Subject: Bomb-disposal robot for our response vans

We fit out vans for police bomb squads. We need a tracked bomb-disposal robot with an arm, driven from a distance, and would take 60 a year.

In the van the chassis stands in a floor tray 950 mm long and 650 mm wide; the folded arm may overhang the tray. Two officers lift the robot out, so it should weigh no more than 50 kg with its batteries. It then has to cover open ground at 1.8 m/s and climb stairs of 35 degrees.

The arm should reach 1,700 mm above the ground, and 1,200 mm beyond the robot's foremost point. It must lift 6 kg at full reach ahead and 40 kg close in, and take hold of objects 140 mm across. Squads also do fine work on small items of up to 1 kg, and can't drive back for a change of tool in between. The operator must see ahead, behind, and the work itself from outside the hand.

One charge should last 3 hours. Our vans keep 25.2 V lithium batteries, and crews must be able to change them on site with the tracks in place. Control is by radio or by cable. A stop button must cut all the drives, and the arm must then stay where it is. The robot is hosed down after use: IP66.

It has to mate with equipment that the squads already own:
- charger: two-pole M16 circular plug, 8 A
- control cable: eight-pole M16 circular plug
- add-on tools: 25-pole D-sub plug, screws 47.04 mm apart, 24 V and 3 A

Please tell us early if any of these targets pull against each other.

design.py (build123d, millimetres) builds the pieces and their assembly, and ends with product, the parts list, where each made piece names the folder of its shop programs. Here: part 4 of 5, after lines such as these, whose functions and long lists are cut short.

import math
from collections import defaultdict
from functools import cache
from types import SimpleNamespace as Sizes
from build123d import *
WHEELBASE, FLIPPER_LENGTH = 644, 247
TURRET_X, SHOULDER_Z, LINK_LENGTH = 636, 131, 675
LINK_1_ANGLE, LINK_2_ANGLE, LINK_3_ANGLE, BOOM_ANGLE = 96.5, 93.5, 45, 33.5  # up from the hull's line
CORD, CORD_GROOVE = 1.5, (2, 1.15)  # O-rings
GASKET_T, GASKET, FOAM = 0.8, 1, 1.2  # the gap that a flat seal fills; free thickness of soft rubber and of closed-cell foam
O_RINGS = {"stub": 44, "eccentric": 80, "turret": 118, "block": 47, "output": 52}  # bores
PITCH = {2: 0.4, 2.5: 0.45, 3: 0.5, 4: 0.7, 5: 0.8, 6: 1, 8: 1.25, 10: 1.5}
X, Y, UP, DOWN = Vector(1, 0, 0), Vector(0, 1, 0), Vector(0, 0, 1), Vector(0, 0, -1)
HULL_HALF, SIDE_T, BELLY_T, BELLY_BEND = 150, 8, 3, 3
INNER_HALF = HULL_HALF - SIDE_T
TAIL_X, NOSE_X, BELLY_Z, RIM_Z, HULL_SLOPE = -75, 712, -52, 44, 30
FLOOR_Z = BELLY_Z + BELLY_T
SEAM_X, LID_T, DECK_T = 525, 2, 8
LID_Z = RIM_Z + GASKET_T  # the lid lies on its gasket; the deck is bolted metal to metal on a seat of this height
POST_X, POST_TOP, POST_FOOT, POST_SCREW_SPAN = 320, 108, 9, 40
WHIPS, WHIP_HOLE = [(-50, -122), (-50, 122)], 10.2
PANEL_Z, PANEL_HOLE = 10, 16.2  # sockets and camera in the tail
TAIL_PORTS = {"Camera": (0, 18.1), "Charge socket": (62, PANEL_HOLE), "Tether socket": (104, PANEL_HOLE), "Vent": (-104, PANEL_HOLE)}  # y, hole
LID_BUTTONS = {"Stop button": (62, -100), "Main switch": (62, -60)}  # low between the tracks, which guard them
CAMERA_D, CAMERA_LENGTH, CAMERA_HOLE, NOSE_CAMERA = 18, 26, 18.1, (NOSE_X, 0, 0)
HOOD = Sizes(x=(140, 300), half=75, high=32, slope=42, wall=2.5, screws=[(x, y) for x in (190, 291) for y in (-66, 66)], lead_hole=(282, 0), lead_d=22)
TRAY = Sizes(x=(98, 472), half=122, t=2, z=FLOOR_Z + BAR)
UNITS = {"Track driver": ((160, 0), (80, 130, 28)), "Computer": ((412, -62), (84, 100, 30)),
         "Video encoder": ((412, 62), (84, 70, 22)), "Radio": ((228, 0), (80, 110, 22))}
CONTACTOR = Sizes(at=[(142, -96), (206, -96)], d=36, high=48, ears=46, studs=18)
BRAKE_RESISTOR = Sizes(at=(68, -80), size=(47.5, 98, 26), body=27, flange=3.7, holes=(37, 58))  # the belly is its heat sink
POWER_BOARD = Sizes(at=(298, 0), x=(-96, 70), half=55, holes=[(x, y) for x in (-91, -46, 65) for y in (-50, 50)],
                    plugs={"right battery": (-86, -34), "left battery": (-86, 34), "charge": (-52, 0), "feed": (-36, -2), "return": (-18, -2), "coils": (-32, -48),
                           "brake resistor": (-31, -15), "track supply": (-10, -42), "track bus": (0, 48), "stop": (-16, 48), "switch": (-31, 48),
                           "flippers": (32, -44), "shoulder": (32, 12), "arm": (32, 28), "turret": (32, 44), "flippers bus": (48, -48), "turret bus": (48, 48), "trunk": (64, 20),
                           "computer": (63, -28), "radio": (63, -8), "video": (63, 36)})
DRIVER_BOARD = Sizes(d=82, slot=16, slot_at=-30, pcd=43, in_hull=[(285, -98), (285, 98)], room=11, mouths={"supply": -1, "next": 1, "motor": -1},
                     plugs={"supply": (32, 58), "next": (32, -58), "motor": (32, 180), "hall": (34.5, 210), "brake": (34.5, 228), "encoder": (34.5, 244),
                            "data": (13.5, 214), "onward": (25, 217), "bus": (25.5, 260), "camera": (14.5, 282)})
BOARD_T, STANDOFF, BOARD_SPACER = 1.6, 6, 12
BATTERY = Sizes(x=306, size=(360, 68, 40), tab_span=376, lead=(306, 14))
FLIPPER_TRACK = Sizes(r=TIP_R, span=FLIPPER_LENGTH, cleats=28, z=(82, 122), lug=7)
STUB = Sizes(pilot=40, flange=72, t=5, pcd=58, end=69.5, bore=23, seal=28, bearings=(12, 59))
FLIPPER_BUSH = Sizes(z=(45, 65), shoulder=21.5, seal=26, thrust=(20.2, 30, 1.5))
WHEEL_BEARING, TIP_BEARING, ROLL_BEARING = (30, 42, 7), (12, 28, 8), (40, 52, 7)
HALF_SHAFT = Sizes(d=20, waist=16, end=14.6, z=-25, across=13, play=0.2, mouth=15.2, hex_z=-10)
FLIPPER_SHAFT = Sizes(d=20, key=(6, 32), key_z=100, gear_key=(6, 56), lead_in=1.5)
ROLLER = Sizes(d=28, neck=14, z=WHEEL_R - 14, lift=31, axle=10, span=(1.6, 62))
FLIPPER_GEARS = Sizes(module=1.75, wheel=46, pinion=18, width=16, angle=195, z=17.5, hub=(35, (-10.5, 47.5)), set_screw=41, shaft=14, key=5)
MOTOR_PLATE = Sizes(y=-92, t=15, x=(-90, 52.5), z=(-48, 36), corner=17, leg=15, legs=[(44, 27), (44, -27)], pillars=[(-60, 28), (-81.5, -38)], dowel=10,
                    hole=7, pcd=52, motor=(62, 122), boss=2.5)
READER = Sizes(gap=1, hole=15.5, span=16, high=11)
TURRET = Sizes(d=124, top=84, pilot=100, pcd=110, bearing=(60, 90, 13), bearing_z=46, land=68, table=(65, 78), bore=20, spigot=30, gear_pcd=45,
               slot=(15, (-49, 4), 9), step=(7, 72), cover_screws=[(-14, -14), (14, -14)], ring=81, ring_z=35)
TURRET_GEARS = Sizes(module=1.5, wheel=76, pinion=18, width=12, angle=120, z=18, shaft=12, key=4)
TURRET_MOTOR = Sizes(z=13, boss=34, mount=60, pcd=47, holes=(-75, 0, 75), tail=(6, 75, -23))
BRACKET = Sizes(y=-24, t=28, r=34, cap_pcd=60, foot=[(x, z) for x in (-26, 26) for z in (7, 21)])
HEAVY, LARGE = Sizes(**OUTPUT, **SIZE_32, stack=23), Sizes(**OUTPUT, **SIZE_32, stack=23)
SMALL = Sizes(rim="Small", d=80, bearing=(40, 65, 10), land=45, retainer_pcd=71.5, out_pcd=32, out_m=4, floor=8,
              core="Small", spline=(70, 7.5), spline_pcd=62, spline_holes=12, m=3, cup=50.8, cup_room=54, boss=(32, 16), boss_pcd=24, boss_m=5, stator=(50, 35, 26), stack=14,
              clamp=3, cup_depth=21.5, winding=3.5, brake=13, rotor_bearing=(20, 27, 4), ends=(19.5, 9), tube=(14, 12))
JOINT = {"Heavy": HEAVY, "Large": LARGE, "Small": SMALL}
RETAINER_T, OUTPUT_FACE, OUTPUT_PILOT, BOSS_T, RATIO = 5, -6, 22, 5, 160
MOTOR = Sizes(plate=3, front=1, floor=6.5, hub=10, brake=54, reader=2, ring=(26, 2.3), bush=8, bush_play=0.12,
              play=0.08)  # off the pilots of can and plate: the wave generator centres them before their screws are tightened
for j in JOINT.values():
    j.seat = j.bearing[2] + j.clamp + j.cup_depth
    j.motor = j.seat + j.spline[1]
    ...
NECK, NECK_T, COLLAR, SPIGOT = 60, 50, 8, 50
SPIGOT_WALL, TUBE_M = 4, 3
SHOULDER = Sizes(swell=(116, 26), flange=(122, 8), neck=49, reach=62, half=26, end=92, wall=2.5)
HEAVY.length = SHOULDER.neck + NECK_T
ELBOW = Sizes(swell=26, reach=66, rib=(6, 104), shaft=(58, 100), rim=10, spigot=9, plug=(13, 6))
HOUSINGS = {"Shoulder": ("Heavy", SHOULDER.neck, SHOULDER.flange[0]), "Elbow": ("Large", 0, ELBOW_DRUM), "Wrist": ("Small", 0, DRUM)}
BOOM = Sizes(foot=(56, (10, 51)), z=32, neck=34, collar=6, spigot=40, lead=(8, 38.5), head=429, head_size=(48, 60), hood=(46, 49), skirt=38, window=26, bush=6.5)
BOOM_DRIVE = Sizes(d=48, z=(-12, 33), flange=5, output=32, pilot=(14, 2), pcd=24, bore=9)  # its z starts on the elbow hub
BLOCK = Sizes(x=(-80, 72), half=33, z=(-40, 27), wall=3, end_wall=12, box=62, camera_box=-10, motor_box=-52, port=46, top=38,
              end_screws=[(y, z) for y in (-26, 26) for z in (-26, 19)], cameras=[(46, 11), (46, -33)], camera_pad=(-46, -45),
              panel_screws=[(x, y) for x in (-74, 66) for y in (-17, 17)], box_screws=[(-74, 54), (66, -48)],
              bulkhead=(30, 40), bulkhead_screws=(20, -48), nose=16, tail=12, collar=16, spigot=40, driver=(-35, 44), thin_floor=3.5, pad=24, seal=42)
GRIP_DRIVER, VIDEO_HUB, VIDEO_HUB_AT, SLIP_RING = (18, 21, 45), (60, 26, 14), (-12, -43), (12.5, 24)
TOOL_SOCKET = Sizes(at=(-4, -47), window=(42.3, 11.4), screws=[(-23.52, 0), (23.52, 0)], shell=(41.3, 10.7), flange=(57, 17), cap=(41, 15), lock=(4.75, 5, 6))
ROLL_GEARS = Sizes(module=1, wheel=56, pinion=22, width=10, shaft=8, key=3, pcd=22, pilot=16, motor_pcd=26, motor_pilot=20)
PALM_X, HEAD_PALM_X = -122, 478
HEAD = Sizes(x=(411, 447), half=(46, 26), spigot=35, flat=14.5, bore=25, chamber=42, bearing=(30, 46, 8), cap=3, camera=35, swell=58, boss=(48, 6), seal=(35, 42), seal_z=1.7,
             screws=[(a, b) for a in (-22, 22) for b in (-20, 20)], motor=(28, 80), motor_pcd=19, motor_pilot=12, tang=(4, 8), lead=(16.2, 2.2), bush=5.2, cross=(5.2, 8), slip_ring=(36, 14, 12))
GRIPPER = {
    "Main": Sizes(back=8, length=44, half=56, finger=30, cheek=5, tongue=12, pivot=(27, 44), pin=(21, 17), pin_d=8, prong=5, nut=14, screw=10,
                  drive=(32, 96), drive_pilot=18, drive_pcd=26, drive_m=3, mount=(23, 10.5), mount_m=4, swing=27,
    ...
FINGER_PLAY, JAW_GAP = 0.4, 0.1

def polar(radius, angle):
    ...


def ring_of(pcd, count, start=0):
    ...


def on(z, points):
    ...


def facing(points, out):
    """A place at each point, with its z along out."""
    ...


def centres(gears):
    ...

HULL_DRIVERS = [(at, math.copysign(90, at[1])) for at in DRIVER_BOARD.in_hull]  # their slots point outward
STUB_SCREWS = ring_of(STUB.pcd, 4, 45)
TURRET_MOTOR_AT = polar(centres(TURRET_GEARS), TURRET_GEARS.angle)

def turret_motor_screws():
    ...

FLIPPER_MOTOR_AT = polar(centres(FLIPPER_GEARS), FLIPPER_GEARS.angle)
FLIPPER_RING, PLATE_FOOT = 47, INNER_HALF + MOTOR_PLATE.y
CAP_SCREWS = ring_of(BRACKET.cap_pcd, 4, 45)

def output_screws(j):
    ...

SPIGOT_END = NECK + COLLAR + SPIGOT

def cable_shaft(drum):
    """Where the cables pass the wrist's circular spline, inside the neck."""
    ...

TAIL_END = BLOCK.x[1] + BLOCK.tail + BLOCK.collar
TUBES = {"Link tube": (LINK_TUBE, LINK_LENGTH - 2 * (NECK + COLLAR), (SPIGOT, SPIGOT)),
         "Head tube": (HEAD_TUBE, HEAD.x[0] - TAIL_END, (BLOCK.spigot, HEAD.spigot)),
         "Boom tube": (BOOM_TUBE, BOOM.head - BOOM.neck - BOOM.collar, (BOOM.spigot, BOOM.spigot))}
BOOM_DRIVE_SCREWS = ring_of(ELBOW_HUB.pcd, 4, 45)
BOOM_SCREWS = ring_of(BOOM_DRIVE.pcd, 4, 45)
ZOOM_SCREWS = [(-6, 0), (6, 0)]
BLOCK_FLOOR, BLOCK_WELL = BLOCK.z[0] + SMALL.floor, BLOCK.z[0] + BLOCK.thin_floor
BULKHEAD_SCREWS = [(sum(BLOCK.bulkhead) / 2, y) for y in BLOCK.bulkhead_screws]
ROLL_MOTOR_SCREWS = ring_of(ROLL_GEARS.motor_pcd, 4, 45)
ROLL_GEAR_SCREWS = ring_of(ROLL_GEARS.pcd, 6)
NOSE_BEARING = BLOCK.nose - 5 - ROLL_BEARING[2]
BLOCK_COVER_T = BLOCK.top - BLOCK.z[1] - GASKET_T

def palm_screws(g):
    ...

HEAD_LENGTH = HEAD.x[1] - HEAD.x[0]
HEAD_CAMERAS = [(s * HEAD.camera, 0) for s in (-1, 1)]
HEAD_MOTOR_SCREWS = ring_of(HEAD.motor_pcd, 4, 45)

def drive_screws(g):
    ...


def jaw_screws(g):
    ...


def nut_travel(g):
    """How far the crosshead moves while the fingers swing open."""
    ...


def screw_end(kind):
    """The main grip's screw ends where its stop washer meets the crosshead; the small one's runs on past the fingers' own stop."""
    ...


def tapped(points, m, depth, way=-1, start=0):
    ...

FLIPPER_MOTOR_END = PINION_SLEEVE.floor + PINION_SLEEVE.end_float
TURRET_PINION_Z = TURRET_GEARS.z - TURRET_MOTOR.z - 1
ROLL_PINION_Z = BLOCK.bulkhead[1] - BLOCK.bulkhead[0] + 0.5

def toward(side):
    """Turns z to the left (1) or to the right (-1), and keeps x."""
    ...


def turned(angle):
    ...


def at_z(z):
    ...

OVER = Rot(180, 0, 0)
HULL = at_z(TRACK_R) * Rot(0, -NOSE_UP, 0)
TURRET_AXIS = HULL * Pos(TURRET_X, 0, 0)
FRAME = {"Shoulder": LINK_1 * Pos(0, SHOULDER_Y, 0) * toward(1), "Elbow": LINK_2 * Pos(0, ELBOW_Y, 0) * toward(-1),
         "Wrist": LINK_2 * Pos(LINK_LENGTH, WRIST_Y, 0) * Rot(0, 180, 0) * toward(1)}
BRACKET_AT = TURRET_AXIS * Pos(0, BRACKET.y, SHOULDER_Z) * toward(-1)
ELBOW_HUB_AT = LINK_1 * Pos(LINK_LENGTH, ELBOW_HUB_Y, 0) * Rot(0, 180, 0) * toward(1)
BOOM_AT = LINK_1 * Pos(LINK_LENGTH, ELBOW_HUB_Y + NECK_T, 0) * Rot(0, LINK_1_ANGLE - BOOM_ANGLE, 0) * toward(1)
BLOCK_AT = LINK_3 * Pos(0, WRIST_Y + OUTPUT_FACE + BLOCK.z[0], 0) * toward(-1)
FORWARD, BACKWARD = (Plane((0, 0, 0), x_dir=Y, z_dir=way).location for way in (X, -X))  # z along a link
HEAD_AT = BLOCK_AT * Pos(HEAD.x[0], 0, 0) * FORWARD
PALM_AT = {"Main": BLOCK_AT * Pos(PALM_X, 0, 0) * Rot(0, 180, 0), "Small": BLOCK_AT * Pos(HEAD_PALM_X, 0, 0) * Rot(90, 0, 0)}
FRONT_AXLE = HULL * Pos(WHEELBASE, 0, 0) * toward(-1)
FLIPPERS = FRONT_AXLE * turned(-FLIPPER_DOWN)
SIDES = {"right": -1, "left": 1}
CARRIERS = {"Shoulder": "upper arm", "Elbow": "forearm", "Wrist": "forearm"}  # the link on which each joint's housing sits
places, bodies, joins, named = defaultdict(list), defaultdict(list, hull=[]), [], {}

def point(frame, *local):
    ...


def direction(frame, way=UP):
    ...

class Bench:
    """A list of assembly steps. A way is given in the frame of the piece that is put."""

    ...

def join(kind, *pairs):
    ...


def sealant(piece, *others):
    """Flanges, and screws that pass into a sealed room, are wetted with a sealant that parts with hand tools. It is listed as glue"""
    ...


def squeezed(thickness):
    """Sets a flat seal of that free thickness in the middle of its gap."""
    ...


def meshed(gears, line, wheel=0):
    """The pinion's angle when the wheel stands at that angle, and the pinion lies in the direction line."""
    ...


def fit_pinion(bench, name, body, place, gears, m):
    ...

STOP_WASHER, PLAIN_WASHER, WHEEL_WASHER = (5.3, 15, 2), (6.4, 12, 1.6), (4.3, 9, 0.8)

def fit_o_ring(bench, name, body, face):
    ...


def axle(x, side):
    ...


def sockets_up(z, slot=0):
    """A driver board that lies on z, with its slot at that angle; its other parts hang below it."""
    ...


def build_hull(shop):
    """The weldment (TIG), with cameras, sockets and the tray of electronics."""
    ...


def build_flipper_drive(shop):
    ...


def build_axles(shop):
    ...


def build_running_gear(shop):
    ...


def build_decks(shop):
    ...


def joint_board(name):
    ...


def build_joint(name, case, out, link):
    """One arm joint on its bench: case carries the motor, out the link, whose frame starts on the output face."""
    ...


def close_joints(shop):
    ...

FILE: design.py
def tube_screws(bench, piece, body, place, end):
    (d, _), length, spigots = TUBES[piece]
    x = length - spigots[1] / 2 if end else spigots[0] / 2
    for out in (UP, DOWN):
        bench.screws(f"Flush M{TUBE_M}x6", body, place, [(x, 0, out.Z * d / 2)], out)


def build_arm(shop):
    fit_o_ring(shop, "Output", "turret", BRACKET_AT)
    shop.group("shoulder", build_joint("Shoulder", "upper arm", "turret", BRACKET_AT), FRAME["Shoulder"], [UP * 20, X * 250])
    shop.screws("Cap M8x16", "turret", BRACKET_AT, on(LARGE.floor, output_screws(LARGE)))
    sealant(named["Shoulder bracket"], shop.put("Bracket cap", "turret", BRACKET_AT * at_z(BRACKET.t), travel=30))
    shop.screws("Button M3x8", "turret", BRACKET_AT, on(BRACKET.t + 3, CAP_SCREWS))
    place = FRAME["Shoulder"] * Pos(NECK + COLLAR, 0, SHOULDER.neck + NECK_T / 2)
    tube = shop.put("Link tube", "upper arm", place, X, 220, glue=named["Shoulder"])
    tube_screws(shop, "Link tube", "upper arm", place, 0)
    named["Elbow hub"] = shop.put("Elbow hub", "upper arm", ELBOW_HUB_AT, -X, glue=tube)
    tube_screws(shop, "Link tube", "upper arm", place, 1)
    fit_o_ring(shop, "Output", "upper arm", ELBOW_HUB_AT)
    shop.group("elbow", build_joint("Elbow", "forearm", "upper arm", ELBOW_HUB_AT), FRAME["Elbow"])
    shop.screws("Cap M8x16", "upper arm", ELBOW_HUB_AT, on(LARGE.floor, output_screws(LARGE)))
    place = FRAME["Elbow"] * Pos(NECK + COLLAR, 0, NECK_T / 2)
    tube = shop.put("Link tube", "forearm", place, X, 220, glue=named["Elbow"])
    tube_screws(shop, "Link tube", "forearm", place, 0)
    shop.group("wrist", build_joint("Wrist", "forearm", "hand", BLOCK_AT * at_z(BLOCK.z[0])), FRAME["Wrist"], -X, 220)
    join("glue", (named["Wrist"], tube))
    tube_screws(shop, "Link tube", "forearm", place, 1)


BOOM_HEAD_AT = BOOM_AT * Pos(BOOM.head, 0, BOOM.z) * FORWARD


def build_boom(shop):
    face = ELBOW_HUB_AT * at_z(NECK_T)
    named["boom drive"] = case, output = shop.unit([("Boom drive case", "upper arm", face), ("Boom drive output", "boom", BOOM_AT)])
    sealant(named["Elbow hub"], case)
    shop.screws("Sunk M4x12", "upper arm", face, on(BOOM_DRIVE.flange, BOOM_DRIVE_SCREWS))
    boom, head, (side, length) = Bench(), BOOM_HEAD_AT, BOOM.head_size
    shell = boom.put("Boom head", "boom", head)
    boom.put("Boom bush", "boom", head, press=shell)
    boom.put("Zoom camera", "boom", head * at_z(4))
    boom.many("Cap screw M3x8", "boom", head, on(0, ZOOM_SCREWS), DOWN, 60)
    hood = boom.put("Boom hood", "boom", head * at_z(length))
    boom.put("Window", "boom", head * at_z(length + BOOM.hood[1] - 3), glue=hood)
    for out in (X, -X):
        boom.screws("Set M4x5", "boom", head, [(out.X * ((BOOM.skirt - 0.06) / 2 + 5), 0, length - 6)], out)
    place = BOOM_AT * Pos(BOOM.neck + BOOM.collar, 0, BOOM.z)
    tube = boom.put("Boom tube", "boom", place, -X)
    sealant(shell, hood, tube)  # the head comes off to change the camera
    foot = boom.put("Boom foot", "boom", BOOM_AT, -X, glue=tube)
    for end in (0, 1):
        tube_screws(boom, "Boom tube", "boom", place, end)
    shop.group("boom", boom, BOOM_AT)
    sealant(foot, output)
    shop.screws("Cap M3x12", "boom", BOOM_AT, on(BOOM_DRIVE.z[1] + 6, BOOM_SCREWS))


def build_gripper(shop, kind, body, spindle):
    g, palm, low = GRIPPER[kind], PALM_AT[kind], kind.lower()
    drive, axis = Bench(), palm * FORWARD
    shell = drive.put(f"{kind} palm", body, palm)
    named[f"{low} grip"] = drive.unit([(f"{kind} grip drive", body, axis), (f"{kind} grip screw", f"{low} grip screw", axis)], DOWN)
    drive.screws("Cap M3x10" if kind == "Main" else "Cap M2x8", body, palm, [(g.back - g.drive_m - 0.5, y, z) for y, z in drive_screws(g)], X)
    shop.group(f"{low} palm", drive, palm, X)
    sealant(shell, named[f"{low} grip"][0], spindle)
    shop.screws("Cap M4x12" if kind == "Main" else "Cap M3x8", body, palm, [(g.back - g.mount_m, y, z) for y, z in palm_screws(g)], X)
    nut, place = Bench(), palm * Pos(g.pin[0], 0, 0)
    named[f"{low} crosshead"] = nut.put(f"{kind} crosshead", f"{low} crosshead", place)
    short, long = 30 if kind == "Main" else 32, 40
    pins = nut.many(f"Pin {g.pin_d}x{short}", f"{low} crosshead", place, [(0, s * g.pin[1], -short / 2) for s in (-1, 1)])
    join("press", *[(pin, named[f"{low} crosshead"]) for pin in pins])
    shop.group(f"{low} crosshead", nut, palm, X)
    if kind == "Main":
        end = axis * at_z(screw_end(kind))
        named["main grip stop"] = shop.put("Stop washer", "main grip screw", end)
        shop.screws("Button M5x10", "main grip screw", end, [(0, 0, STOP_WASHER[2])])
    for number, place in ((1, palm), (2, palm * OVER)):
        finger, name = Bench(), f"{low} finger {number}"
        finger.put(f"{kind} finger", name, place)
        named[name] = finger.put(f"{kind} jaw", name, place, -Y)
        finger.screws("Button M4x20" if kind == "Main" else "Button M3x12", name, place, [(x, g.jaw_y[1], z) for x, z in jaw_screws(g)], Y)
        if g.pad:
            finger.put("Jaw pad", name, place * Pos(0, JAW_GAP, 0) * toward(1), DOWN, glue=named[name])
        shop.group(name, finger, place, Y)
        shop.put(f"Pin {g.pin_d}x{long}", body, place * Pos(*g.pivot, -long / 2), press=shell)


def fit_end_plate(bench, name, place):
    aside = Bench()
    plate = aside.put(name, "hand", place)
    fit_o_ring(aside, "Block", "hand", place)
    bench.group(name.lower(), aside, place)
    bench.screws("Cap M4x16", "hand", place, on(8, BLOCK.end_screws))
    return plate


def build_hand(shop):
    b, block, inside = BLOCK_AT, Bench(), Bench()
    wall = b * Pos(BLOCK.bulkhead[0], 0, 0) * FORWARD
    motor = wall * Pos(-centres(ROLL_GEARS), 0, 0)
    shaft, t = motor * turned(meshed(ROLL_GEARS, 180)), BLOCK.bulkhead[1] - BLOCK.bulkhead[0]
    plate = inside.put("Roll bulkhead", "hand", wall)
    rear = inside.bearing("Wheel bearing", "main wrist", "hand", wall * at_z(t - WHEEL_BEARING[2]), UP)
    named["roll motor"] = inside.unit([("Roll motor case", "hand", motor), ("Roll motor output", "roll pinion", shaft)], DOWN)
    inside.screws("Sunk M3x16", "hand", motor, on(t, ROLL_MOTOR_SCREWS))
    fit_pinion(inside, "Roll pinion", "roll pinion", shaft * at_z(ROLL_PINION_Z), ROLL_GEARS, 3)
    gear = wall * at_z(t)
    named["Roll gear"] = inside.put("Roll gear", "main wrist", gear)
    named["Wrist block"] = shell = block.put("Wrist block", "hand", b)
    block.put("Video hub", "hand", b * Pos(*VIDEO_HUB_AT, BLOCK_WELL), glue=shell)
    block.group("roll drive", inside, b)
    sealant(shell, named["Wrist spindle"], *block.screws("Sunk M4x16", "hand", b, on(BLOCK.z[0], BULKHEAD_SCREWS), DOWN))
    block.put("Grip driver", "hand", b * Pos(*BLOCK.driver, BLOCK_WELL), glue=shell)
    sealant(shell, *block.many("Camera", "hand", b, [(BLOCK.x[0], y, z) for y, z in BLOCK.cameras], -X))
    nose = b * Pos(BLOCK.x[0], 0, 0) * Plane((0, 0, 0), x_dir=-Y, z_dir=-X).location
    end = fit_end_plate(block, "Nose plate", nose)
    front = block.bearing("Roll bearing", "main wrist", "hand", nose * at_z(NOSE_BEARING), UP)
    block.put("Roll seal", "hand", nose * at_z(BLOCK.nose - 4.3), press=end)
    shop.group("wrist block", block, b)
    shop.screws("Cap M4x16", "hand", b, on(BLOCK_FLOOR, output_screws(SMALL)))
    roll, place = Bench(), b * Pos(PALM_X, 0, 0) * FORWARD
    spindle = roll.put("Roll spindle", "main wrist", place)
    roll.put("Slip ring", "main wrist", gear * at_z(3 - SLIP_RING[1]), glue=spindle)
    shop.group("roll spindle", roll, place, DOWN, 190)
    join("press", (rear[0], spindle), (front[0], spindle), (rear[1], plate), (front[1], end))
    shop.screws("Cap M3x16", "main wrist", gear, on(ROLL_GEARS.width + 1, ROLL_GEAR_SCREWS))
    build_gripper(shop, "Main", "main wrist", spindle)
    tail = b * Pos(BLOCK.x[1], 0, 0) * FORWARD
    end = fit_end_plate(shop, "Tail plate", tail)
    shop.put("Block gasket", "hand", b * at_z(BLOCK.z[1]) * squeezed(GASKET))
    cover = b * at_z(BLOCK.z[1] + GASKET_T)
    lid = shop.put("Block cover", "hand", cover)
    socket = cover * Pos(*TOOL_SOCKET.at, 3)
    sealant(lid, shop.put("Tool socket", "hand", socket))
    shop.many("Screw lock", "hand", socket, on(2, TOOL_SOCKET.screws))
    shop.screws("Cap M3x12", "hand", cover, on(BLOCK_COVER_T - 4, BLOCK.panel_screws))
    shop.screws("Button M3x8", "hand", cover, on(3, BLOCK.box_screws))
    place = b * Pos(TAIL_END, 0, 0)
    tube = shop.put("Head tube", "hand", place, X, glue=end)
    tube_screws(shop, "Head tube", "hand", place, 0)
    shop.group("head", build_head(), HEAD_AT, UP, 160)
    sealant(named["Head block"], tube)  # the head comes off with its roll motor
    tube_screws(shop, "Head tube", "hand", place, 1)


def build_head():
    head, turning, h = Bench(), Bench(), HEAD_AT
    named["Head block"] = head.put("Head block", "hand", h)
    for out in (X, -X):
        head.put("Sealing plug", "hand", h * facing([(out.X * (HEAD.half[0] - 4), 0, HEAD.cross[1])], out)[0], press=named["Head block"])
    motor, top = h * at_z(-HEAD.spigot), HEAD_LENGTH
    place = PALM_AT["Small"] * BACKWARD
    named["head motor"] = head.unit([("Head motor case", "hand", motor), ("Head motor output", "head wrist", motor * turned(90))], DOWN)
    head.many("Cap screw M2.5x10", "hand", motor, on(6, HEAD_MOTOR_SCREWS), UP, 80)
    spindle = turning.put("Head spindle", "head wrist", place)
    turning.put("Lead bush", "head wrist", place * facing([(0, 11.5, GRIPPER["Small"].drive[1] + 2)], Y)[0], travel=20, press=spindle)
    sealed = Bench()
    cap = sealed.put("Head cap", "hand", h * at_z(top))
    sealed.put("Head seal", "hand", h * at_z(top + HEAD.seal_z), press=cap)
    turning.group("head cap", sealed, h, DOWN)
    inner, outer = turning.bearing("Head bearing", "head wrist", "hand", h * at_z(top - HEAD.bearing[2]), DOWN)
    turning.put("Circlip 30", "head wrist", h * at_z(top - HEAD.bearing[2]) * OVER, snap=spindle)
    rings = h * at_z(HEAD.slip_ring[1])
    brushes, tracks = turning.unit([("Head slip ring brushes", "hand", rings), ("Head slip ring tracks", "head wrist", rings)], DOWN)
    join("press", (inner, spindle), (outer, named["Head block"]))
    join("glue", (brushes, named["Head block"]), (tracks, spindle))
    head.group("head spindle", turning, h)
    head.screws("Button M3x8", "hand", h, on(top + HEAD.cap, HEAD.screws))
    sealant(named["Head block"], cap, *head.many("Camera", "hand", h, on(top + HEAD.cap, HEAD_CAMERAS)))
    build_gripper(head, "Small", "head wrist", spindle)
    return head


def build_robot():
    shop = Bench()
    for stage in (build_hull, build_flipper_drive, build_axles, build_decks, build_arm, build_boom, build_hand, close_joints, build_running_gear):
        stage(shop)
    return shop.steps


# ---------------------------------------------------------------- the product's lists
ALU, HARD_ALU, SHEET_ALU, STEEL, STAINLESS = "aluminium 6061-T6", "aluminium 7075-T6", "aluminium 5052-H32", "alloy steel 42CrMo4", "stainless steel 303"
HARD_STAINLESS, CASE_STEEL = "stainless steel 420", "case-hardening steel 16MnCr5"
SILVER, GREY, DARK, BLACK, HARD_COAT = "aluminium", "#80868e paint", "#34383f paint", "black plastic", "black anodised"


def made(material, finish=None):
    return {"material": material, "finish": finish or {STEEL: "blackened steel", CASE_STEEL: "steel", STAINLESS: "stainless steel", HARD_STAINLESS: "stainless steel"}.get(material, SILVER)}


def bought(name, grams=None, finish="steel", material="steel", **more):
    return {"bought": name, "finish": finish, "material": material, **({"grams": grams} if grams else {}), **more}


def stud(d, pitch, start, end):
    return [{"male": True, "d": d, "pitch": pitch, "from": [0, 0, start], "to": [0, 0, end]}]

def end_thread(gears, start, m):
    end = start + gears.width + 2
    return [{"male": False, "d": m, "pitch": PITCH[m], "from": [0, 0, end], "to": [0, 0, end - 2.4 * m]}]


TRACK_MOTOR = "brushless planetary gear motor 72 mm, 24 V 400 W, 18 to 1, 235 rpm, 14.5 N m, 30 N m peak, hollow hexagon output 13, Hall sensors, spring-applied brake"
FLIPPER_MOTOR = "brushless planetary gear motor 62 mm, 24 V 150 W, 330 to 1, 11 rpm, 55 N m, slip clutch 70 N m, Hall sensors, spring-applied brake"
TURRET_DRIVE = "brushless flat worm gear motor 58 mm, 24 V 60 W, 190 to 1, 18 rpm, 12 N m, 20 N m peak, self-locking, Hall sensors"
ROLL_MOTOR = "planetary gear motor 32 mm, 24 V 40 W, 25 rpm, 4.5 N m, 8 N m peak, spring-applied brake, multi-turn absolute encoder"
HEAD_MOTOR = "planetary gear motor 28 mm, 24 V 10 W, 10 rpm, 3 N m, 5 N m peak, spring-applied brake, multi-turn absolute encoder"
BOOM_MOTOR = "hollow strain wave servo actuator 48 mm, 24 V 15 W, 100 to 1, 5 N m, 11 N m peak, 10 rpm, brake, absolute encoder, CAN, IP66"
GRIP_DRIVE = {"Main": "lead screw gear motor 32 mm, 24 V 50 W, 70 rpm, 4.5 N m, 6 N m peak, greased M10 screw on thrust bearings, 5.3 kN peak, shaft seal, encoder",
              "Small": "lead screw gear motor 22 mm, 24 V 10 W, 50 rpm, 1.2 N m, M6 screw on thrust bearings, 2.2 kN, shaft seal, encoder"}
REDUCER = {"Heavy": "strain wave reducer, high-torque cup component set 32, 160 to 1, 281 N m mean load, 484 N m peak, wave generator with D-bore 24",
           "Small": "strain wave reducer, cup component set 20, 160 to 1, 40 N m, 92 N m peak, wave generator with D-bore 19.5"}
JOINT_MOTOR = {"Heavy": "frameless torque motor 85 x 23, 24 V, 2.3 N m at 8 A, 3.3 N m at 12 A, Hall sensors, thermistor",
               "Small": "frameless torque motor 50 x 14, 24 V, 0.42 N m at 2 A, 0.85 N m at 4 A, Hall sensors, thermistor"}
# Each brake holds its joint's heaviest load, and slips before its reducer's peak is reached.
BRAKE = {"Heavy": "spring-applied friction brake 2 N m, 24 V 10 W, 54 x 18, hub with D-bore 24",
         "Small": "spring-applied friction brake 0.4 N m, 24 V 4 W, 54 x 13, hub with D-bore 19.5"}
NEEDLES = "drawn cup needle roller bearing HK2512, 25 x 32 x 12"
FLIPPER_ENCODER = f"magnetic encoder ring and reader {FLIPPER_RING}, bore {FLIPPER_GEARS.hub[0]}, absolute 18 bit"
HEAD_SLIP_RING = "through-bore slip ring 30 x 42 x 12, 6 ways, 2 A"
SCREW_STANDARD = {"Cap": "ISO4762", "Button": "ISO7380", "Bright": "ISO7380", "Sunk": "ISO10642", "Flush": "ISO10642", "Set": "ISO4026", "Tapping": "TAPPING"}


def crossed(sizes):
    return "crossed roller bearing {} x {} x {}, sealed".format(*sizes)


def thin(sizes):
    return "thin section bearing {} x {} x {}, radial, sealed".format(*sizes)


def joint_encoder(j):
    return f"magnetic encoder ring and reader {MOTOR.ring[0]}, push-on bore {j.tube[0]}, absolute 17 bit"


def tube_bush(j):
    return bought(f"polymer plain bush {j.tube[0]} x {j.tube[0] + 2} x {MOTOR.bush}", 0.6, "grey plastic", "acetal (POM)")


def standoff(length):
    inside = {"male": False, "d": 3, "pitch": PITCH[3], "from": [0, 0, STANDOFF], "to": [0, 0, 1]}
    return bought(f"steel hexagon standoff M3 x {STANDOFF} with a stud of {length}", 2, "zinc steel", threads=stud(3, PITCH[3], 0, -length) + [inside])


def seal(d, outside):
    return bought(f"rotary shaft seal {d} x {outside} x 4, nbr", 4, "black rubber", "rubber NBR")


def o_ring(name):
    return {"bought": f"ORING {O_RINGS[name]}x{CORD}"}


MADE = {
    "Belly": made(SHEET_ALU, GREY),
    "Hull side": made(ALU, GREY),
    "Drive side": made(ALU, GREY),
    "Cross bar": made(ALU, GREY),
    "Seam bar": made(ALU, GREY),
    "Nose bar": made(ALU, GREY),
    "Tray": made(SHEET_ALU),
    "Power board": made("FR4", "green"),
    "Driver board": made("FR4", "green"),
    "Lid gasket": made("foam", "black rubber"),
    "Rear lid": made(ALU, "#4c5668 paint"),
    "Front deck": made(ALU, "#4c5668 paint"),
    "Radio hood": made("PA12", "#4c5668 plastic"),
    "Hood gasket": made("foam", "black rubber"),
    "Right pod": made(ALU, GREY),
    "Left pod": made(ALU, GREY),
    "Pod lid": made(ALU, GREY),
    "Pack stay": made(ALU),
    "Pod gasket": made("foam", "black rubber"),
    "Rail": made("aluminium 6063-T6"),
    "Wear strip": made("acetal (POM)", BLACK),
    "Roller post": made(ALU, DARK),
    "Roller": made("acetal (POM)", BLACK),
    "Roller axle": made(STAINLESS),
    "Stub axle": made(HARD_ALU),
    "Drive stub": made(HARD_ALU),
    "Wheel hub": made(ALU),
    "Half shaft": made(STAINLESS),
    "Wheel spacer": made(ALU),
    "Wheel": made("PA6-GF30", BLACK),
    "Flipper pulley": made("PA6-GF30", BLACK),
    "Pulley carrier": made(ALU),
    "Tip wheel": made("PA6-GF30", BLACK),
    "Main track": made("rubber NR", "black rubber"),
    "Flipper track": made("rubber NR", "black rubber"),
    "Flipper motor plate": made(ALU),
    "Pinion bridge": made(ALU),
    "Flipper pinion": made(CASE_STEEL),
    "Flipper gear": made(STEEL),
    "Flipper shaft": made(HARD_STAINLESS),
    "Flipper hub": made(HARD_ALU),
    "Flipper plate": made(HARD_ALU),
    "Tip axle": made(STAINLESS),
    "Turret seat": made(ALU),
    "Turret retainer": made(ALU),
    "Turntable": made(HARD_ALU),
    "Slot cover": made(ALU),
    "Turret gear": made(HARD_ALU),
    "Turret pinion": made(STEEL),
    "Turret motor mount": made(ALU),
    "Shoulder bracket": made(HARD_ALU),
    "Bracket cap": made(ALU),
    "Shoulder housing": made(HARD_ALU),
    "Elbow housing": made(HARD_ALU),
    "Elbow rim": made(ALU),
    "Wrist housing": made(HARD_ALU),
    "Large retainer": made(ALU),
    "Small retainer": made(ALU),
    "Heavy output spindle": made(HARD_STAINLESS),
    "Small output spindle": made(HARD_ALU),
    "Heavy clamp ring": made(STAINLESS),
    "Small clamp ring": made(STAINLESS),
    "Boss washer": made("stainless steel 304", "stainless steel"),
    "Heavy wire tube": made(ALU),
    "Small wire tube": made(ALU),
    "Heavy bearing plate": made(ALU),
    "Small bearing plate": made(ALU),
    "Heavy motor can": made(ALU),
    "Small motor can": made(ALU),
    "Heavy rotor shaft": made(HARD_ALU),
    "Small rotor shaft": made(HARD_ALU),
    "Joint cover": made(ALU),
    "Elbow cover": made(ALU),
    "Shoulder cover": made(ALU),
    "Joint gasket": made("rubber EPDM", "black rubber"),
    "Elbow gasket": made("rubber EPDM", "black rubber"),
    "Shoulder gasket": made("rubber EPDM", "black rubber"),
    "Link tube": made(ALU),
    "Elbow hub": made(HARD_ALU),
    "Boom foot": made(ALU),
    "Boom tube": made(ALU),
    "Boom head": made(ALU),
    "Boom hood": made(ALU),
    "Wrist block": made(ALU),
    "Block gasket": made("rubber EPDM", "black rubber"),
    "Block cover": made(ALU),
    "Nose plate": made(ALU),
    "Tail plate": made(ALU),
    "Roll bulkhead": made(ALU),
    "Roll spindle": made(HARD_ALU, HARD_COAT),
    "Roll gear": made(HARD_ALU),
    "Roll pinion": made(STEEL),
    "Head tube": made(ALU),
    "Head block": made(ALU),
    "Head cap": made(ALU),
    "Head spindle": made(HARD_ALU, HARD_COAT),
    "Main palm": made(HARD_ALU),
    "Small palm": made(HARD_ALU, HARD_COAT),
    "Main crosshead": made("phosphor bronze", "bronze"),
    "Small crosshead": made("phosphor bronze", "bronze"),
    "Main finger": made(HARD_ALU),
    "Small finger": made(HARD_ALU),
    "Main jaw": made(HARD_ALU, HARD_COAT),
    "Small jaw": made(HARD_ALU, HARD_COAT),
    "Jaw pad": made("rubber EPDM", "black rubber"),
}

BOUGHT = {
    "Track motor case": bought(TRACK_MOTOR, 2150, DARK, threads=tapped(STUB_SCREWS, 5, 12)),
    "Track motor output": bought(TRACK_MOTOR, 70),
    "Flipper motor case": bought(FLIPPER_MOTOR, 1750, DARK, threads=tapped(ring_of(MOTOR_PLATE.pcd, 4), 5, 12)),
    "Flipper motor output": bought(FLIPPER_MOTOR, 110, threads=tapped([(0, 0)], 6, 14.4, start=FLIPPER_MOTOR_END)),
    "Turret motor case": bought(TURRET_DRIVE, 950, DARK, threads=tapped([(x - TURRET_MOTOR_AT[0], y - TURRET_MOTOR_AT[1]) for x, y in turret_motor_screws()], 5, 12)),
    "Turret motor output": bought(TURRET_DRIVE, 60, threads=end_thread(TURRET_GEARS, TURRET_PINION_Z, 5)),
    "Roll motor case": bought(ROLL_MOTOR, 320, threads=tapped(ROLL_MOTOR_SCREWS, 3, 7.2)),
    "Roll motor output": bought(ROLL_MOTOR, 20, threads=end_thread(ROLL_GEARS, ROLL_PINION_Z, 3)),
    "Head motor case": bought(HEAD_MOTOR, 220, threads=tapped(HEAD_MOTOR_SCREWS, 2.5, 6)),
    "Head motor output": bought(HEAD_MOTOR, 14),
    "Main grip drive": bought(GRIP_DRIVE["Main"], 380, threads=tapped(drive_screws(GRIPPER["Main"]), 3, 7.2)),
    "Main grip screw": bought(GRIP_DRIVE["Main"], 38, threads=stud(10, 1.5, 4, screw_end("Main")) + tapped([(0, 0)], 5, 12, start=screw_end("Main"))),
    "Small grip drive": bought(GRIP_DRIVE["Small"], 105, threads=tapped(drive_screws(GRIPPER["Small"]), 2, 4.8)),
    "Small grip screw": bought(GRIP_DRIVE["Small"], 9, threads=stud(6, 1, 4, screw_end("Small"))),
    "Boom drive case": bought(BOOM_MOTOR, 320, SILVER, "aluminium"),
    "Boom drive output": bought(BOOM_MOTOR, 60, threads=tapped(BOOM_SCREWS, 3, 7.2, start=BOOM_DRIVE.z[1])),
    "Heavy circular spline": bought(REDUCER["Heavy"], 445, material="cast iron"),
    "Heavy flexspline": bought(REDUCER["Heavy"], 120),
    "Heavy wave generator": bought(REDUCER["Heavy"], 325),
    "Small circular spline": bought(REDUCER["Small"], 110, material="cast iron"),
    "Small flexspline": bought(REDUCER["Small"], 56),
    "Small wave generator": bought(REDUCER["Small"], 84),
    "Heavy stator": bought(JOINT_MOTOR["Heavy"], 410, "copper"),
    "Heavy rotor": bought(JOINT_MOTOR["Heavy"], 150),
    "Small stator": bought(JOINT_MOTOR["Small"], 110, "copper"),
    "Small rotor": bought(JOINT_MOTOR["Small"], 39),
    "Heavy brake body": bought(BRAKE["Heavy"], 180, "zinc steel"),
    "Heavy brake disc": bought(BRAKE["Heavy"], 20, "blackened steel"),
    "Small brake body": bought(BRAKE["Small"], 135, "zinc steel"),
    "Small brake disc": bought(BRAKE["Small"], 17, "blackened steel"),
    "Heavy joint encoder reader": bought(joint_encoder(HEAVY), 7, "green plastic", "FR4"),
    "Heavy joint encoder ring": bought(joint_encoder(HEAVY), 5, "blackened steel"),
    "Joint encoder reader": bought(joint_encoder(SMALL), 7, "green plastic", "FR4"),
    "Joint encoder ring": bought(joint_encoder(SMALL), 6, "blackened steel"),
    "Flipper encoder reader": bought(FLIPPER_ENCODER, 12, BLACK, "PA6"),
    "Flipper encoder ring": bought(FLIPPER_ENCODER, 35),
    "Turret encoder reader": bought("magnetic encoder ring and reader 81, bore 68, absolute 18 bit", 12, BLACK, "PA6"),
    "Turret encoder ring": bought("magnetic encoder ring and reader 81, bore 68, absolute 18 bit", 70),
    "Wheel bearing inner ring": bought(thin(WHEEL_BEARING), 9),
    "Wheel bearing outer ring": bought(thin(WHEEL_BEARING), 17),
    "Roll bearing inner ring": bought(thin(ROLL_BEARING), 12),
    "Roll bearing outer ring": bought(thin(ROLL_BEARING), 21),
    "Tip bearing inner ring": {"bought": "BEARING 6001"},
    "Tip bearing outer ring": {"bought": "BEARING 6001"},
    "Heavy rotor bearing inner ring": bought(thin(HEAVY.rotor_bearing), 3),
    "Heavy rotor bearing outer ring": bought(thin(HEAVY.rotor_bearing), 4.5),
    "Rotor bearing inner ring": bought(thin(SMALL.rotor_bearing), 2.4),
    "Rotor bearing outer ring": bought(thin(SMALL.rotor_bearing), 3.6),
    "Turret bearing inner ring": bought(crossed(TURRET.bearing), 128),
    "Turret bearing outer ring": bought(crossed(TURRET.bearing), 172),
    "Large output bearing inner ring": bought(crossed(LARGE.bearing), 113),
    "Large output bearing outer ring": bought(crossed(LARGE.bearing), 157),
    "Small output bearing inner ring": bought(crossed(SMALL.bearing), 67),
    "Small output bearing outer ring": bought(crossed(SMALL.bearing), 93),
    "Head bearing inner ring": bought(crossed(HEAD.bearing), 24),
    "Head bearing outer ring": bought(crossed(HEAD.bearing), 31),
    "Needle bearing cup": bought(NEEDLES, 10),
    "Needle bearing needles": bought(NEEDLES, 10),
    "Short bush": bought("flanged composite bush 35 x 39 x 16, flange 47", 37, "bronze"),
    "Long bush": bought("composite bush 20 x 23 x 20", 15, "bronze"),
    "Thrust washer": bought("polymer thrust washer 20 x 30 x 1.5", 0.8, BLACK, "acetal (POM)"),
    "Heavy tube bush": tube_bush(HEAVY),
    "Tube bush": tube_bush(SMALL),
    "Axle seal": seal(HALF_SHAFT.d, STUB.seal),
    "Flipper seal": seal(FLIPPER_SHAFT.d, FLIPPER_BUSH.seal),
    "Turret seal": seal(TURRET.land, TURRET.land + 10),
    "Large seal": seal(LARGE.land, LARGE.land + 10),
    "Small seal": seal(SMALL.land, SMALL.land + 10),
    "Roll seal": seal(BLOCK.seal, ROLL_BEARING[1]),
    "Head seal": seal(*HEAD.seal),
    "Stub O-ring": o_ring("stub"),
    "Turret O-ring": o_ring("turret"),
    "Block O-ring": o_ring("block"),
    "Output O-ring": o_ring("output"),
    "Eccentric O-ring": o_ring("eccentric"),
    "Lead bush": bought("rubber cable bush for hole 5.2, bore 2.5, 3 long", 0.1, "black rubber", "rubber EPDM"),
    "Boom bush": bought("slit rubber cable bush for hole 6.5, bore 3, 4 long", 0.2, "black rubber", "rubber EPDM"),
    "Cable liner": bought("slit nylon cable sleeve 11.4 x 10.6, 12 long", 0.2, "white plastic", "PA6"),
    "Clinch nut": {"bought": "CLINCH M3"},
    "Circlip 30": bought("shaft circlip DIN 471 30 x 1.5, groove 28.6 x 1.6", 3.3, "blackened steel", "spring steel", flexible=True),
    "Circlip 12": bought("shaft circlip DIN 471 12 x 1, groove 11.5 x 1.1", 0.5, "blackened steel", "spring steel", flexible=True),
    "Key 6x32": bought("parallel key DIN 6885 A 6 x 6 x 32", 8.7),
    "Key 6x56": bought("parallel key DIN 6885 A 6 x 6 x 56", 15.4),
    "Dowel 5x16": bought("hardened dowel pin 5 m6 x 16, steel, ISO 8734", 2.47, "ground steel", "hardened steel, 60 HRC"),
    "Diamond pin 5x19": bought("hardened diamond locating pin 5 x 19, steel, shank m6, head 4.94 x 9", 2.5, "ground steel", "hardened steel, 60 HRC"),
    "Pin 8x30": {"bought": "ISO2338 8x30"},
    "Pin 8x40": {"bought": "ISO2338 8x40"},
    "Pin 6x32": {"bought": "ISO2338 6x32"},
    "Pin 6x40": {"bought": "ISO2338 6x40"},
    "Washer M3": bought("penny washer M3, 12 x 0.8, zinc steel", 0.7),
    "Washer M5": bought("large washer ISO7093 M5, 15 x 1, zinc steel", 1.2),
    "Washer M6": bought("large washer ISO7093 M6, 18 x 1.6, zinc steel", 2.8),
    "Washer M8": bought("large washer ISO7093 M8, 24 x 2, black steel", 6.2, "blackened steel"),
    "Stop washer": bought("heavy washer DIN 7349 M5, 15 x 2, zinc steel", 2.4),
    "Board spacer": bought("aluminium round spacer M3 x 12, plain, outside 6", 0.6, SILVER, "aluminium"),
    "Plain washer M6": {"bought": "ISO7089 M6"},
    "Plain washer M4": {"bought": "ISO7089 M4"},
    "Wheel sleeve": bought("stainless compression limiter 4.5 x 7 x 4", 0.7, "stainless steel", "stainless steel"),
    "Limiter ring": bought("stainless spacer ring 4.3 x 6 x 0.8", 0.1, "stainless steel", "stainless steel"),
    "Heavy standoff": standoff(25),
    "Standoff": standoff(20),
    "Grommet": bought("rubber grommet, hole 22, bore 18, for sheet 2", 1.5, "black rubber", "rubber EPDM"),
    "Main cord ply": bought("endless woven polyester band 1803 x 74 x 0.8", 120, "black rubber", "fabric"),
    "Flipper cord ply": bought("endless woven polyester band 901 x 38 x 0.8", 31, "black rubber", "fabric"),
    "Whip seal": bought("flat sealing ring 10 x 18 x 1", 0.2, "black rubber", "rubber NBR"),
    "Thin nut M10": {"bought": "ISO4035 M10"},
    "Nut M4": {"bought": "ISO4032 M4"},
    "Rivet nut": bought("blind rivet nut M4, small sunk head, sheet 0.5-3", 1.1, "zinc steel", threads=[{"male": False, "d": 4, "pitch": PITCH[4], "from": [0, 0, -5.5], "to": [0, 0, -10]}]),
    "Panel seal": bought("flat sealing ring 16 x 20 x 1", 0.2, "black rubber", "rubber NBR"),
    "Panel nut": bought("panel nut M16 x 1", 3, threads=[{"male": False, "d": 16, "pitch": 1, "from": [0, 0, 0], "to": [0, 0, 4]}]),
    "Axle plug": bought("rubber hole plug 18, black", 1.4, "black rubber", "rubber EPDM"),
    "Battery": bought("lithium-ion battery pack 7S5P 18650, 25.2 V 17 Ah, with protection, thermistor, heater and 25 A fuse", 2000, "blue plastic", "PC"),
    "Track driver": bought("two-channel brushless motor driver 24 V, 2 x 40 A peak, supply limited to 35 A, brake outputs, CAN", 380, DARK, "aluminium"),
    "Computer": bought("embedded computer 12 V 10 W with CAN, Ethernet and inertial unit", 300, DARK, "aluminium"),
    "Video encoder": bought("eight-channel video encoder 12 V 5 W", 140, DARK, "aluminium"),
    "Radio": bought("mesh data radio 12 V 8 W, two aerial ports", 220, DARK, "aluminium"),
    "Contactor": bought("sealed dc contactor 80 A 48 V, coil 24 V 3 W, mirror contact", 150, BLACK, "PA6"),
    "Brake resistor": bought("aluminium-housed wire-wound brake resistor 1 ohm 150 W", 175, SILVER, "aluminium"),
    "Grip driver": bought("potted five-channel dc motor driver 24 V, 5 x 4 A, supply limited to 4 A, two brake outputs, CAN with termination", 35, BLACK, "epoxy"),
    "Video hub": bought("potted four-camera video multiplexer 12 V 2 W, with camera supplies", 30, BLACK, "epoxy"),
    "Slip ring": bought("capsule slip ring 12.5 mm, 12 ways, 2 A", 10, BLACK, "PBT"),
    "Head slip ring brushes": bought(HEAD_SLIP_RING, 8, BLACK, "PBT"),
    "Head slip ring tracks": bought(HEAD_SLIP_RING, 10, "brass", "PBT"),
    "Camera": bought("bullet camera 18 mm, 12 V 1 W, IP67, with infrared lamps", 18, BLACK, "aluminium"),
    "Zoom camera": bought("autofocus zoom camera module 32 mm, 12 V 3 W", 120, BLACK, "aluminium", threads=tapped(ZOOM_SCREWS, 3, 7, 1)),
    "Window": bought("glass window 26 x 3", 4, "clear", "glass"),
    "Tool socket": bought("sealed D-sub socket, 25 poles, shell size B, 24 V 3 A, with rubber cap", 18, BLACK, "PBT"),
    "Screw lock": bought("D-sub screw lock, hexagon 4.75 x 5, UNC 4-40 inside, stud M3 x 6", 0.9, "zinc steel",
                         threads=stud(3, PITCH[3], 0, -TOOL_SOCKET.lock[2]) + [{"male": False, "d": 2.845, "pitch": 0.635, "from": [0, 0, TOOL_SOCKET.lock[1]], "to": [0, 0, 1]}]),
    "Sealing plug": bought("rubber sealing plug for hole 5.2, 4 long, black", 0.1, "black rubber", "rubber EPDM"),
    "Elbow plug": bought("rubber sealing plug 13 x 6 for hole 11.5, black", 0.9, "black rubber", "rubber EPDM"),
    "Whip": bought("whip aerial 430 mm on a spring, M10 bulkhead stud", 75, "#26282c plastic", "steel", threads=stud(10, 1.5, 0, -11)),
    "Stop button": bought("emergency stop button 16 mm, 2 NC, 24 V 3 A, IP67", 25, "red plastic", "PC", threads=stud(16, 1, 0, -11)),
    "Main switch": bought("latching push switch 16 mm, 24 V 3 A, IP67", 20, threads=stud(16, 1, 0, -11)),
    "Vent": bought("membrane vent M16, IP68", 6, BLACK, "PA6", threads=stud(16, 1, 0, -11)),
    "Charge socket": bought("circular connector M16, 2 poles, 10 A, female contacts, IP67, with cap", 25, threads=stud(16, 1, 0, -11)),
    "Tether socket": bought("circular connector M16, 8 poles, IP67, with cap", 25, threads=stud(16, 1, 0, -11)),
}


def pieces():
    listed = {name: {"folder": name.lower().replace(" ", "_"), **entry} for name, entry in MADE.items()} | BOUGHT
    for name in places.keys() - listed.keys():
        kind, _, size = name.split()
        listed[name] = {"bought": f"{SCREW_STANDARD[kind]} {size}", "finish": "stainless steel" if kind in ("Button", "Bright", "Flush") else "blackened steel"}
    return dict(sorted(listed.items()))


def hinge(name, base, moves, frame, way=UP, span=None, **more):
    return {"name": name, "type": "hinge", "on": base, "moves": moves, "at": point(frame), "axis": direction(frame, way), **({"range": span} if span else {}), **more}


def drive(joint, by, rated, peak, speed, brake):
    return {"joint": joint, "by": list(by), "rated": rated, "peak": peak, "speed": speed, "brake": brake}


def mechanism():
    """Joints, couples, loops and drives. The pitch axes point to the left: a positive angle tips a link forward."""
    joints, couples, loops, drives = [], [], [], []
    for name, side in SIDES.items():
        left = UP * side
        joints += [hinge(f"{name} track", "hull", f"{name} rear wheel", axle(0, side) * at_z(40), left),
                   hinge(f"{name} idler", "hull", f"{name} front wheel", axle(WHEELBASE, side) * at_z(40), left),
                   hinge(f"{name} roller", "hull", f"{name} roller", axle(POST_X, side) * Pos(0, -side * ROLLER.z, 30), left)]
        couples.append({"follows": f"{name} idler", "drive": f"{name} track", "between": [named[f"{name} front wheel"], named[f"{name} rear wheel"]], "belt": named[f"{name} track"]})
        drives.append(drive(f"{name} track", named[f"{name} motor"], 14.5, 30, 1410, True))
    joints.append(hinge("flippers", "hull", "flippers", FRONT_AXLE, DOWN))
    for name, side in SIDES.items():
        joints.append(hinge(f"{name} tip", "flippers", f"{name} tip wheel", FLIPPERS * Pos(FLIPPER_LENGTH, 0, -side * (HULL_HALF + sum(FLIPPER_TRACK.z) / 2)), DOWN))
        couples.append({"follows": f"{name} tip", "drive": f"{name} idler", "between": [named[f"{name} tip wheel"], named[f"{name} pulley"]], "belt": named[f"{name} flipper track"]})
    elbow_bend, wrist_bend = LINK_1_ANGLE - LINK_2_ANGLE, LINK_2_ANGLE - LINK_3_ANGLE
    joints += [hinge("turret", "hull", "turret", TURRET_AXIS * at_z(TURRET.bearing_z + 6), span=[-170, 170]),
               hinge("shoulder", "turret", "upper arm", FRAME["Shoulder"], span=[LINK_1_ANGLE - 180, LINK_1_ANGLE + 10]),
               hinge("elbow", "upper arm", "forearm", FRAME["Elbow"], DOWN, [-132 - elbow_bend, 168 - elbow_bend]),
               hinge("wrist", "forearm", "hand", FRAME["Wrist"], span=[-165 - wrist_bend, 165 - wrist_bend]),
               hinge("main roll", "hand", "main wrist", BLOCK_AT, X),
               hinge("head roll", "hand", "head wrist", HEAD_AT * at_z(HEAD_LENGTH - 4), span=[-180, 180]),
               hinge("boom", "upper arm", "boom", BOOM_AT * at_z(BOOM_DRIVE.z[1] - 5), span=[-135, 190])]
    stops = [{"joint": "main grip", "at": nut_travel(GRIPPER["Main"]), "between": [named["main crosshead"], named["main grip stop"]]}]
    stages = (("flippers", "flipper", "hull", FLIPPER_GEARS, DOWN), ("turret", "turret", "hull", TURRET_GEARS, UP), ("main roll", "roll", "hand", ROLL_GEARS, UP))
    for joint, name, base, gears, way in stages:
        joints.append(hinge(f"{name} pinion", base, f"{name} pinion", places[f"{name.title()} pinion"][0], way))
        couples.append({"follows": f"{name} pinion", "drive": joint, "ratio": -gears.wheel / gears.pinion, "between": [named[f"{name.title()} pinion"], named[f"{name.title()} gear"]]})
    for name, base, way, ratio in (("Shoulder", "upper arm", UP, RATIO), ("Elbow", "forearm", DOWN, RATIO), ("Wrist", "forearm", UP, -RATIO)):
        joint = name.lower()
        joints.append(hinge(f"{joint} rotor", base, f"{joint} rotor", FRAME[name] * at_z(JOINT[HOUSINGS[name][0]].motor + 15), way))
        couples.append({"follows": f"{joint} rotor", "drive": joint, "ratio": ratio, "between": named[f"{name} reducer"], "unit": True})
    for kind, base in (("Main", "main wrist"), ("Small", "head wrist")):
        g, palm, low = GRIPPER[kind], PALM_AT[kind], kind.lower()
        joints += [{"name": f"{low} grip", "type": "slide", "on": base, "moves": f"{low} crosshead", "at": point(palm, g.pin[0], 0, 0), "axis": direction(palm, X), "range": [0, nut_travel(g)]},
                   hinge(f"{low} grip screw", base, f"{low} grip screw", palm, X)]
        couples.append({"follows": f"{low} grip screw", "drive": f"{low} grip", "ratio": -360 / PITCH[g.screw], "between": [named[f"{low} grip"][1], named[f"{low} crosshead"]]})
        for number, place in ((1, palm), (2, palm * OVER)):
            finger = f"{low} finger {number}"
            joints.append(hinge(finger, base, finger, place * Pos(*g.pivot, 0), span=[0, g.swing + 0.5]))
            loops.append({"between": [finger, f"{low} crosshead"], "type": "slot", "at": point(place, *g.pin, 0), "axis": direction(place), "along": direction(place, Y)})
    # The strain wave sets pass on 0.68 of the motor's torque, spur gears 0.95; the main grip's screw is reckoned at a friction of 0.17.
    drives += [drive("flippers", named["flipper motor"], 133, 170, 25, True), drive("turret", named["turret motor"], 48, 80, 25, True),
               drive("shoulder", named["Shoulder motor"], 250, 355, 15, True), drive("elbow", named["Elbow motor"], 250, 355, 15, True), drive("wrist", named["Wrist motor"], 40, 92, 25, True),
               drive("main roll", named["roll motor"], 10.8, 19, 59, True), drive("main grip", named["main grip"], 3950, 5250, 1.75, True),
               drive("head roll", named["head motor"], 3, 5, 60, True), drive("small grip", named["small grip"], 2200, 2200, 0.8, True),
               drive("boom", named["boom drive"], 5, 11, 45, True)]
    return {"joints": joints, "stops": stops, "couples": couples, "loops": loops, "drives": drives}


# ---------------------------------------------------------------- cables
# Rails
#   +BAT   25.2 V, 2 x 25 A: both packs, each with its own protection and fuse, and with its own ideal diode on the power board, so that neither can feed the other.
#          They are charged in place, at 8 A, through the tail's socket, a 10 A fuse and a diode to each.
#   +MOT   25.2 V, 50 A peak: +BAT through two 80 A contactors in series. Each coil runs through the main switch, its own contact of the stop button and the watchdog,
#          so a stop cuts every drive even past a welded contact, and the brakes fall in. They close only when a resistor has charged +MOT; the computer reads their mirror contacts.
#          From +MOT: the track driver (35 A, XT60), and four fused branches on XT30 plugs (15 A, 30 A peak) and 1.5 mm2 cores:
#          shoulder with boom 15 A; elbow, wrist and hand 15 A; flippers 10 A; turret 7.5 A.
#          A chopper that lives on +MOT itself switches the brake resistor in at 31.5 V and out at 30.2 V (31 A, fused), with the contactors open or shut.
#          Each driver board measures the rail, and stops regenerating at 34 V.
#   +12V   12 V, 3 A: step-down converter on the power board behind the main switch; computer, radio, video encoder, video hub and cameras.
#   +3V3   on each driver board, 0.5 A: processor, CAN transceiver, Hall sensors, thermistor and encoder.
#   The trunk carries CAN, +12V and video from board to board up the arm. CAN runs at 250 kbit/s, and is terminated on the power board and in the grip driver.
# Loads, at their peaks
#   Track motors (19 A rated, 40 A), their Hall sensors and brakes: track driver, one 6 mm lead each.
#   Flipper and turret motors (10 A and 5 A), flipper brake, both encoders: the two driver boards in the hull.
#   Shoulder, elbow and wrist motors (12, 12 and 4 A), brakes (0.4 A at most) and encoders: the driver board under the joint's cover.
#   Boom drive (2 A), with its own driver, brake and encoder: one lead for its supply and one for CAN, each from a socket of its own on the shoulder's board.
#   Main roll, head roll and both grip motors with their brakes and encoders, and the tool socket (4 A together): grip driver in the wrist block.
#          The main grip (4 A) runs over three ways a pole of its slip ring, the small grip (1.2 A) over the head's slip ring.
#   Cameras: nose and tail straight to the video encoder; the boom's to its own socket on the shoulder's board, then by the trunk; the four on link 3 by the video hub and the trunk.
#   Stop button, main switch, charge socket, contactors and brake resistor: power board. Tether socket and radio: computer. Whips: radio.
def via(body, frame, *corners):
    return [(body, (frame * Pos(*corner)).position) for corner in corners]


def cable(d, corners):
    """Runs straight from corner to corner, and bends round each at a little over three diameters."""
    stop = lambda body, at, way: [body, [round(v, 2) for v in at], [round(v, 4) for v in way]]
    ways = [(b - a).normalized() for (_, a), (_, b) in zip(corners, corners[1:])]
    through = [stop(*corners[0], ways[0])]
    for (body, corner), before, after in zip(corners[1:], ways, ways[1:]):
        back = max(3.1 * d * math.tan(math.radians(before.get_angle(after) / 2)), d / 2)
        through += [stop(body, corner - before * back, before), stop(body, corner + after * back, after)]
    return {"d": d, "finish": "black rubber", "through": through + [stop(*corners[-1], ways[-1])]}


def socket_way(lead):
    """The last two corners of a lead that is plugged into a driver board, in the board's frame."""
    radius, angle = DRIVER_BOARD.plugs[lead]
    end = polar(radius, DRIVER_BOARD.slot_at + angle)
    if lead in DRIVER_BOARD.mouths:
        return [(*polar(radius + 4, DRIVER_BOARD.slot_at + angle + 30 * DRIVER_BOARD.mouths[lead]), -3), (*end, -3)]
    return [(*end, 2 - DRIVER_BOARD.room), (*end, -4)]

def hull_cables():
    """The leads inside the hull, and the starts of the three that go up the arm."""
    tray, under = TRAY.z + TRAY.t, FLOOR_Z + 6.5
    boards = tray + BOARD_SPACER + BOARD_T
    plug = lambda name, level: [(POWER_BOARD.at[0] + POWER_BOARD.plugs[name][0], POWER_BOARD.plugs[name][1], z) for z in (boards + 5, level)]
    terminal = lambda k, side, level: [(CONTACTOR.at[k][0] + side * CONTACTOR.studs / 2, CONTACTOR.at[k][1], z) for z in (level, tray + CONTACTOR.high)]

    def socket(name, number, level, shift=0):
        (x, y), (_, width, high) = UNITS[name]
        return [(x + shift, y + (number - 1.5) * (width - 20) / 4, z) for z in (level, tray + high)]

    def from_tail(name, level):
        y, low = TAIL_PORTS[name][0], FLOOR_Z + 3
        return [(TAIL_X + (CAMERA_LENGTH if name == "Camera" else 25 - GASKET_T), y, PANEL_Z), (-45.5, y, PANEL_Z), (-45.5, y, low + 10), (-35, y, low), (60, y, low), (80, y, level)]

    def from_lid(name, level):
        x, y = LID_BUTTONS[name]
        return [(x, y, LID_Z + LID_T + GASKET_T - 25), (x, y, 8), (x + 25, y + 8, 8), (x + 45, y + 30, level)]

    def to_radio(y, level):
        top = LID_Z + LID_T + 10
        return [(HOOD.lead_hole[0], y, level), (HOOD.lead_hole[0], y, top), (UNITS["Radio"][0][0] + UNITS["Radio"][1][0] / 2, y, top)]

    runs = [(8, plug("track supply", 22) + socket("Track driver", 1, 22)), (3, plug("track bus", 8) + socket("Track driver", 2, 8)),
            (6, plug("feed", 38) + terminal(0, -1, 38)), (6, terminal(0, 1, 32)[::-1] + terminal(1, -1, 32)), (6, plug("return", 32) + terminal(1, 1, 32)),
            (3, from_lid("Stop button", 36) + plug("stop", 36)[::-1]), (3, from_lid("Main switch", 30) + plug("switch", 30)[::-1]), (5, from_tail("Charge socket", 18) + plug("charge", 18)[::-1]),
            (3, from_tail("Tether socket", 40) + socket("Computer", 3, 40)), (3, from_tail("Camera", 33) + socket("Video encoder", 3, 33, -3)),
            (4, plug("computer", 10) + socket("Computer", 2, 10)), (4, plug("video", 6) + socket("Video encoder", 1, 6, -3)),
            (3, socket("Computer", 0, 16)[::-1] + socket("Video encoder", 0, 16, -3)),
            (3, plug("radio", 14) + to_radio(-2, 14)), (3, socket("Computer", 1, 26)[::-1] + to_radio(2, 26)),
            (3, [(NOSE_X - CAMERA_LENGTH, 0, 0), (NOSE_X - 40, 0, 0), (NOSE_X - 40, 0, -20), (NOSE_X - 40, 70, under), (540, 70, under), (505, 76, 2)] + socket("Video encoder", 3, 2, 3))]
    runs += [(3, plug("coils", 2) + [(x, y + CONTACTOR.d / 2 + 9, 2), (x, y + CONTACTOR.d / 2, 2)]) for x, y in CONTACTOR.at]
    (x, y), (_, length, high) = BRAKE_RESISTOR.at, BRAKE_RESISTOR.size
    runs += [(3, [(x + 4 * k, y + k * (length / 2 - 8), z) for z in (FLOOR_Z + high, 4)] + [(110, -56 + 4 * k, 14), (200, -56 + 4 * k, 14)]
              + [(a + 2.5 * k, b, z) for a, b, z in plug("brake resistor", 14)[::-1]]) for k in (-1, 1)]
    flipper_motor, turret_motor = WHEELBASE + FLIPPER_MOTOR_AT[0] - 29.5, TURRET_X + TURRET_MOTOR_AT[0] + TURRET_MOTOR.tail[0] - 22
    motor_z = {"flippers": FLIPPER_MOTOR_AT[1], "turret": TURRET_MOTOR.z + TURRET_MOTOR.tail[2]}
    from_motor = {"flippers": lambda y: [(flipper_motor, 12 + y, motor_z["flippers"]), (540, 12 + y, motor_z["flippers"]), (500, y - 20, 20)],
                  "turret": lambda y: [(turret_motor, 118 + y, motor_z["turret"]), (540, 118 + y, motor_z["turret"]), (500, 118 + y, 20)]}
    leads = {"flippers": {"brake": from_motor["flippers"](10),
                          "encoder": [(WHEELBASE + 28, MOTOR_PLATE.y + 7.5, 12), (WHEELBASE + 28, MOTOR_PLATE.y + 7.5, 27), (500, MOTOR_PLATE.y + 7.5, 27)]},
             "turret": {"encoder": [(TURRET_X - TURRET.ring / 2 - READER.gap - 22, 0, LID_Z - 7), (560, 0, LID_Z - 7), (540, 10, 24)]}}
    for (name, side), ((x, y), angle), (joint, starts) in zip(SIDES.items(), HULL_DRIVERS, leads.items()):
        end = plug(f"{name} battery", BATTERY.lead[1])[::-1]
        runs.append((8, [(BATTERY.lead[0], side * (INNER_HALF - 4), BATTERY.lead[1]), (BATTERY.lead[0], side * (INNER_HALF - 20), BATTERY.lead[1])] + end))
        runs.append((6, [(31.5, side * 25, 14), (60, side * 25, 14)] + socket("Track driver", 1.5 + 1.5 * side, 14)))
        whip = (WHIPS[0][0], side * abs(WHIPS[0][1]))
        runs.append((3, [(*whip, LID_Z + LID_T + GASKET_T - 11), (*whip, 22), (whip[0] + 4, side * 30, 26), (-24, side * 6, 36), (60, side * 6, 36)] + to_radio(side * 6, 28)))
        board = Pos(x, y, tray) * sockets_up(BOARD_SPACER, angle)

        def down(lead, level):
            ends = [tuple((board * Pos(*corner)).position) for corner in socket_way(lead)]
            return [(*ends[0][:2], level), *ends[lead not in DRIVER_BOARD.mouths:]]

        runs += [(5, plug(joint, 12) + down("supply", 12)), (3, plug(f"{joint} bus", 4) + down("data", 4)),
                 (4, from_motor[joint](0) + down("motor", 20)), (2, from_motor[joint](5) + down("hall", 20))]
        runs += [(2, starts[key] + down(key, 24)) for key in starts]
    trunks = {}
    for lead, start, k in (("shoulder", "shoulder", 0), ("power", "arm", -1), ("data", "trunk", 1)):
        y, x = 48 + 6 * k, TURRET_X - 8.5
        trunks[lead] = via("hull", HULL, *plug(start, 10), (500, y, 10), (535, y, under), (x, y, under), (x, 5.2 * k, under), (x, 5.2 * k, 14))
    return [cable(d, via("hull", HULL, *corners)) for d, corners in runs], trunks


# Where each cable lies: (x, y) in a wire tube, x in the turntable's slot, and y on the way from a board into the link
IN_TUBE = {"power": (0.5, -2.4), "data": (0.5, 2.4), "shoulder": (-4.2, 0)}
IN_SLOT = {"power": -4.8, "shoulder": 0.4, "data": 5.2}
IN_NECK = {"power": -2.4, "data": 2.4, "boom power": -6.5, "boom": 6, "boom bus": 9.5}
PAST_BOARD = {lead: (35, y) for lead, y in IN_NECK.items()} | {"boom bus": (31, 6)}


def over_board(name):
    return JOINT[HOUSINGS[name][0]].ceiling - 3.5


def in_wire_tube(name, body, lead, z):
    return via(body, FRAME[name], (*IN_TUBE[lead], z))


def to_socket(name, lead):
    return via(CARRIERS[name], joint_board(name), *socket_way(lead))


def into_link(name, lead):
    """From above a joint's board, through its slot and past the motor into the link's tube."""
    size, neck, drum = HOUSINGS[name]
    j, y, axis = JOINT[size], IN_NECK[lead], neck + NECK_T / 2
    if j.core == "Heavy":
        beside, level = ((j.stator[0] + 5) / 2 + 4, j.back + 5) if j is HEAVY else (ELBOW.shaft[0] + 1, j.back - 14)
        down = [(*PAST_BOARD[lead], over_board(name)), (*PAST_BOARD[lead], j.motor + j.board - 8), (beside, y, j.motor + level), (beside, y, axis)]
    else:
        down = [(cable_shaft(drum), y, z) for z in (over_board(name), axis)]
    return via(CARRIERS[name], FRAME[name], *down, (SPIGOT_END + 20, y, axis))
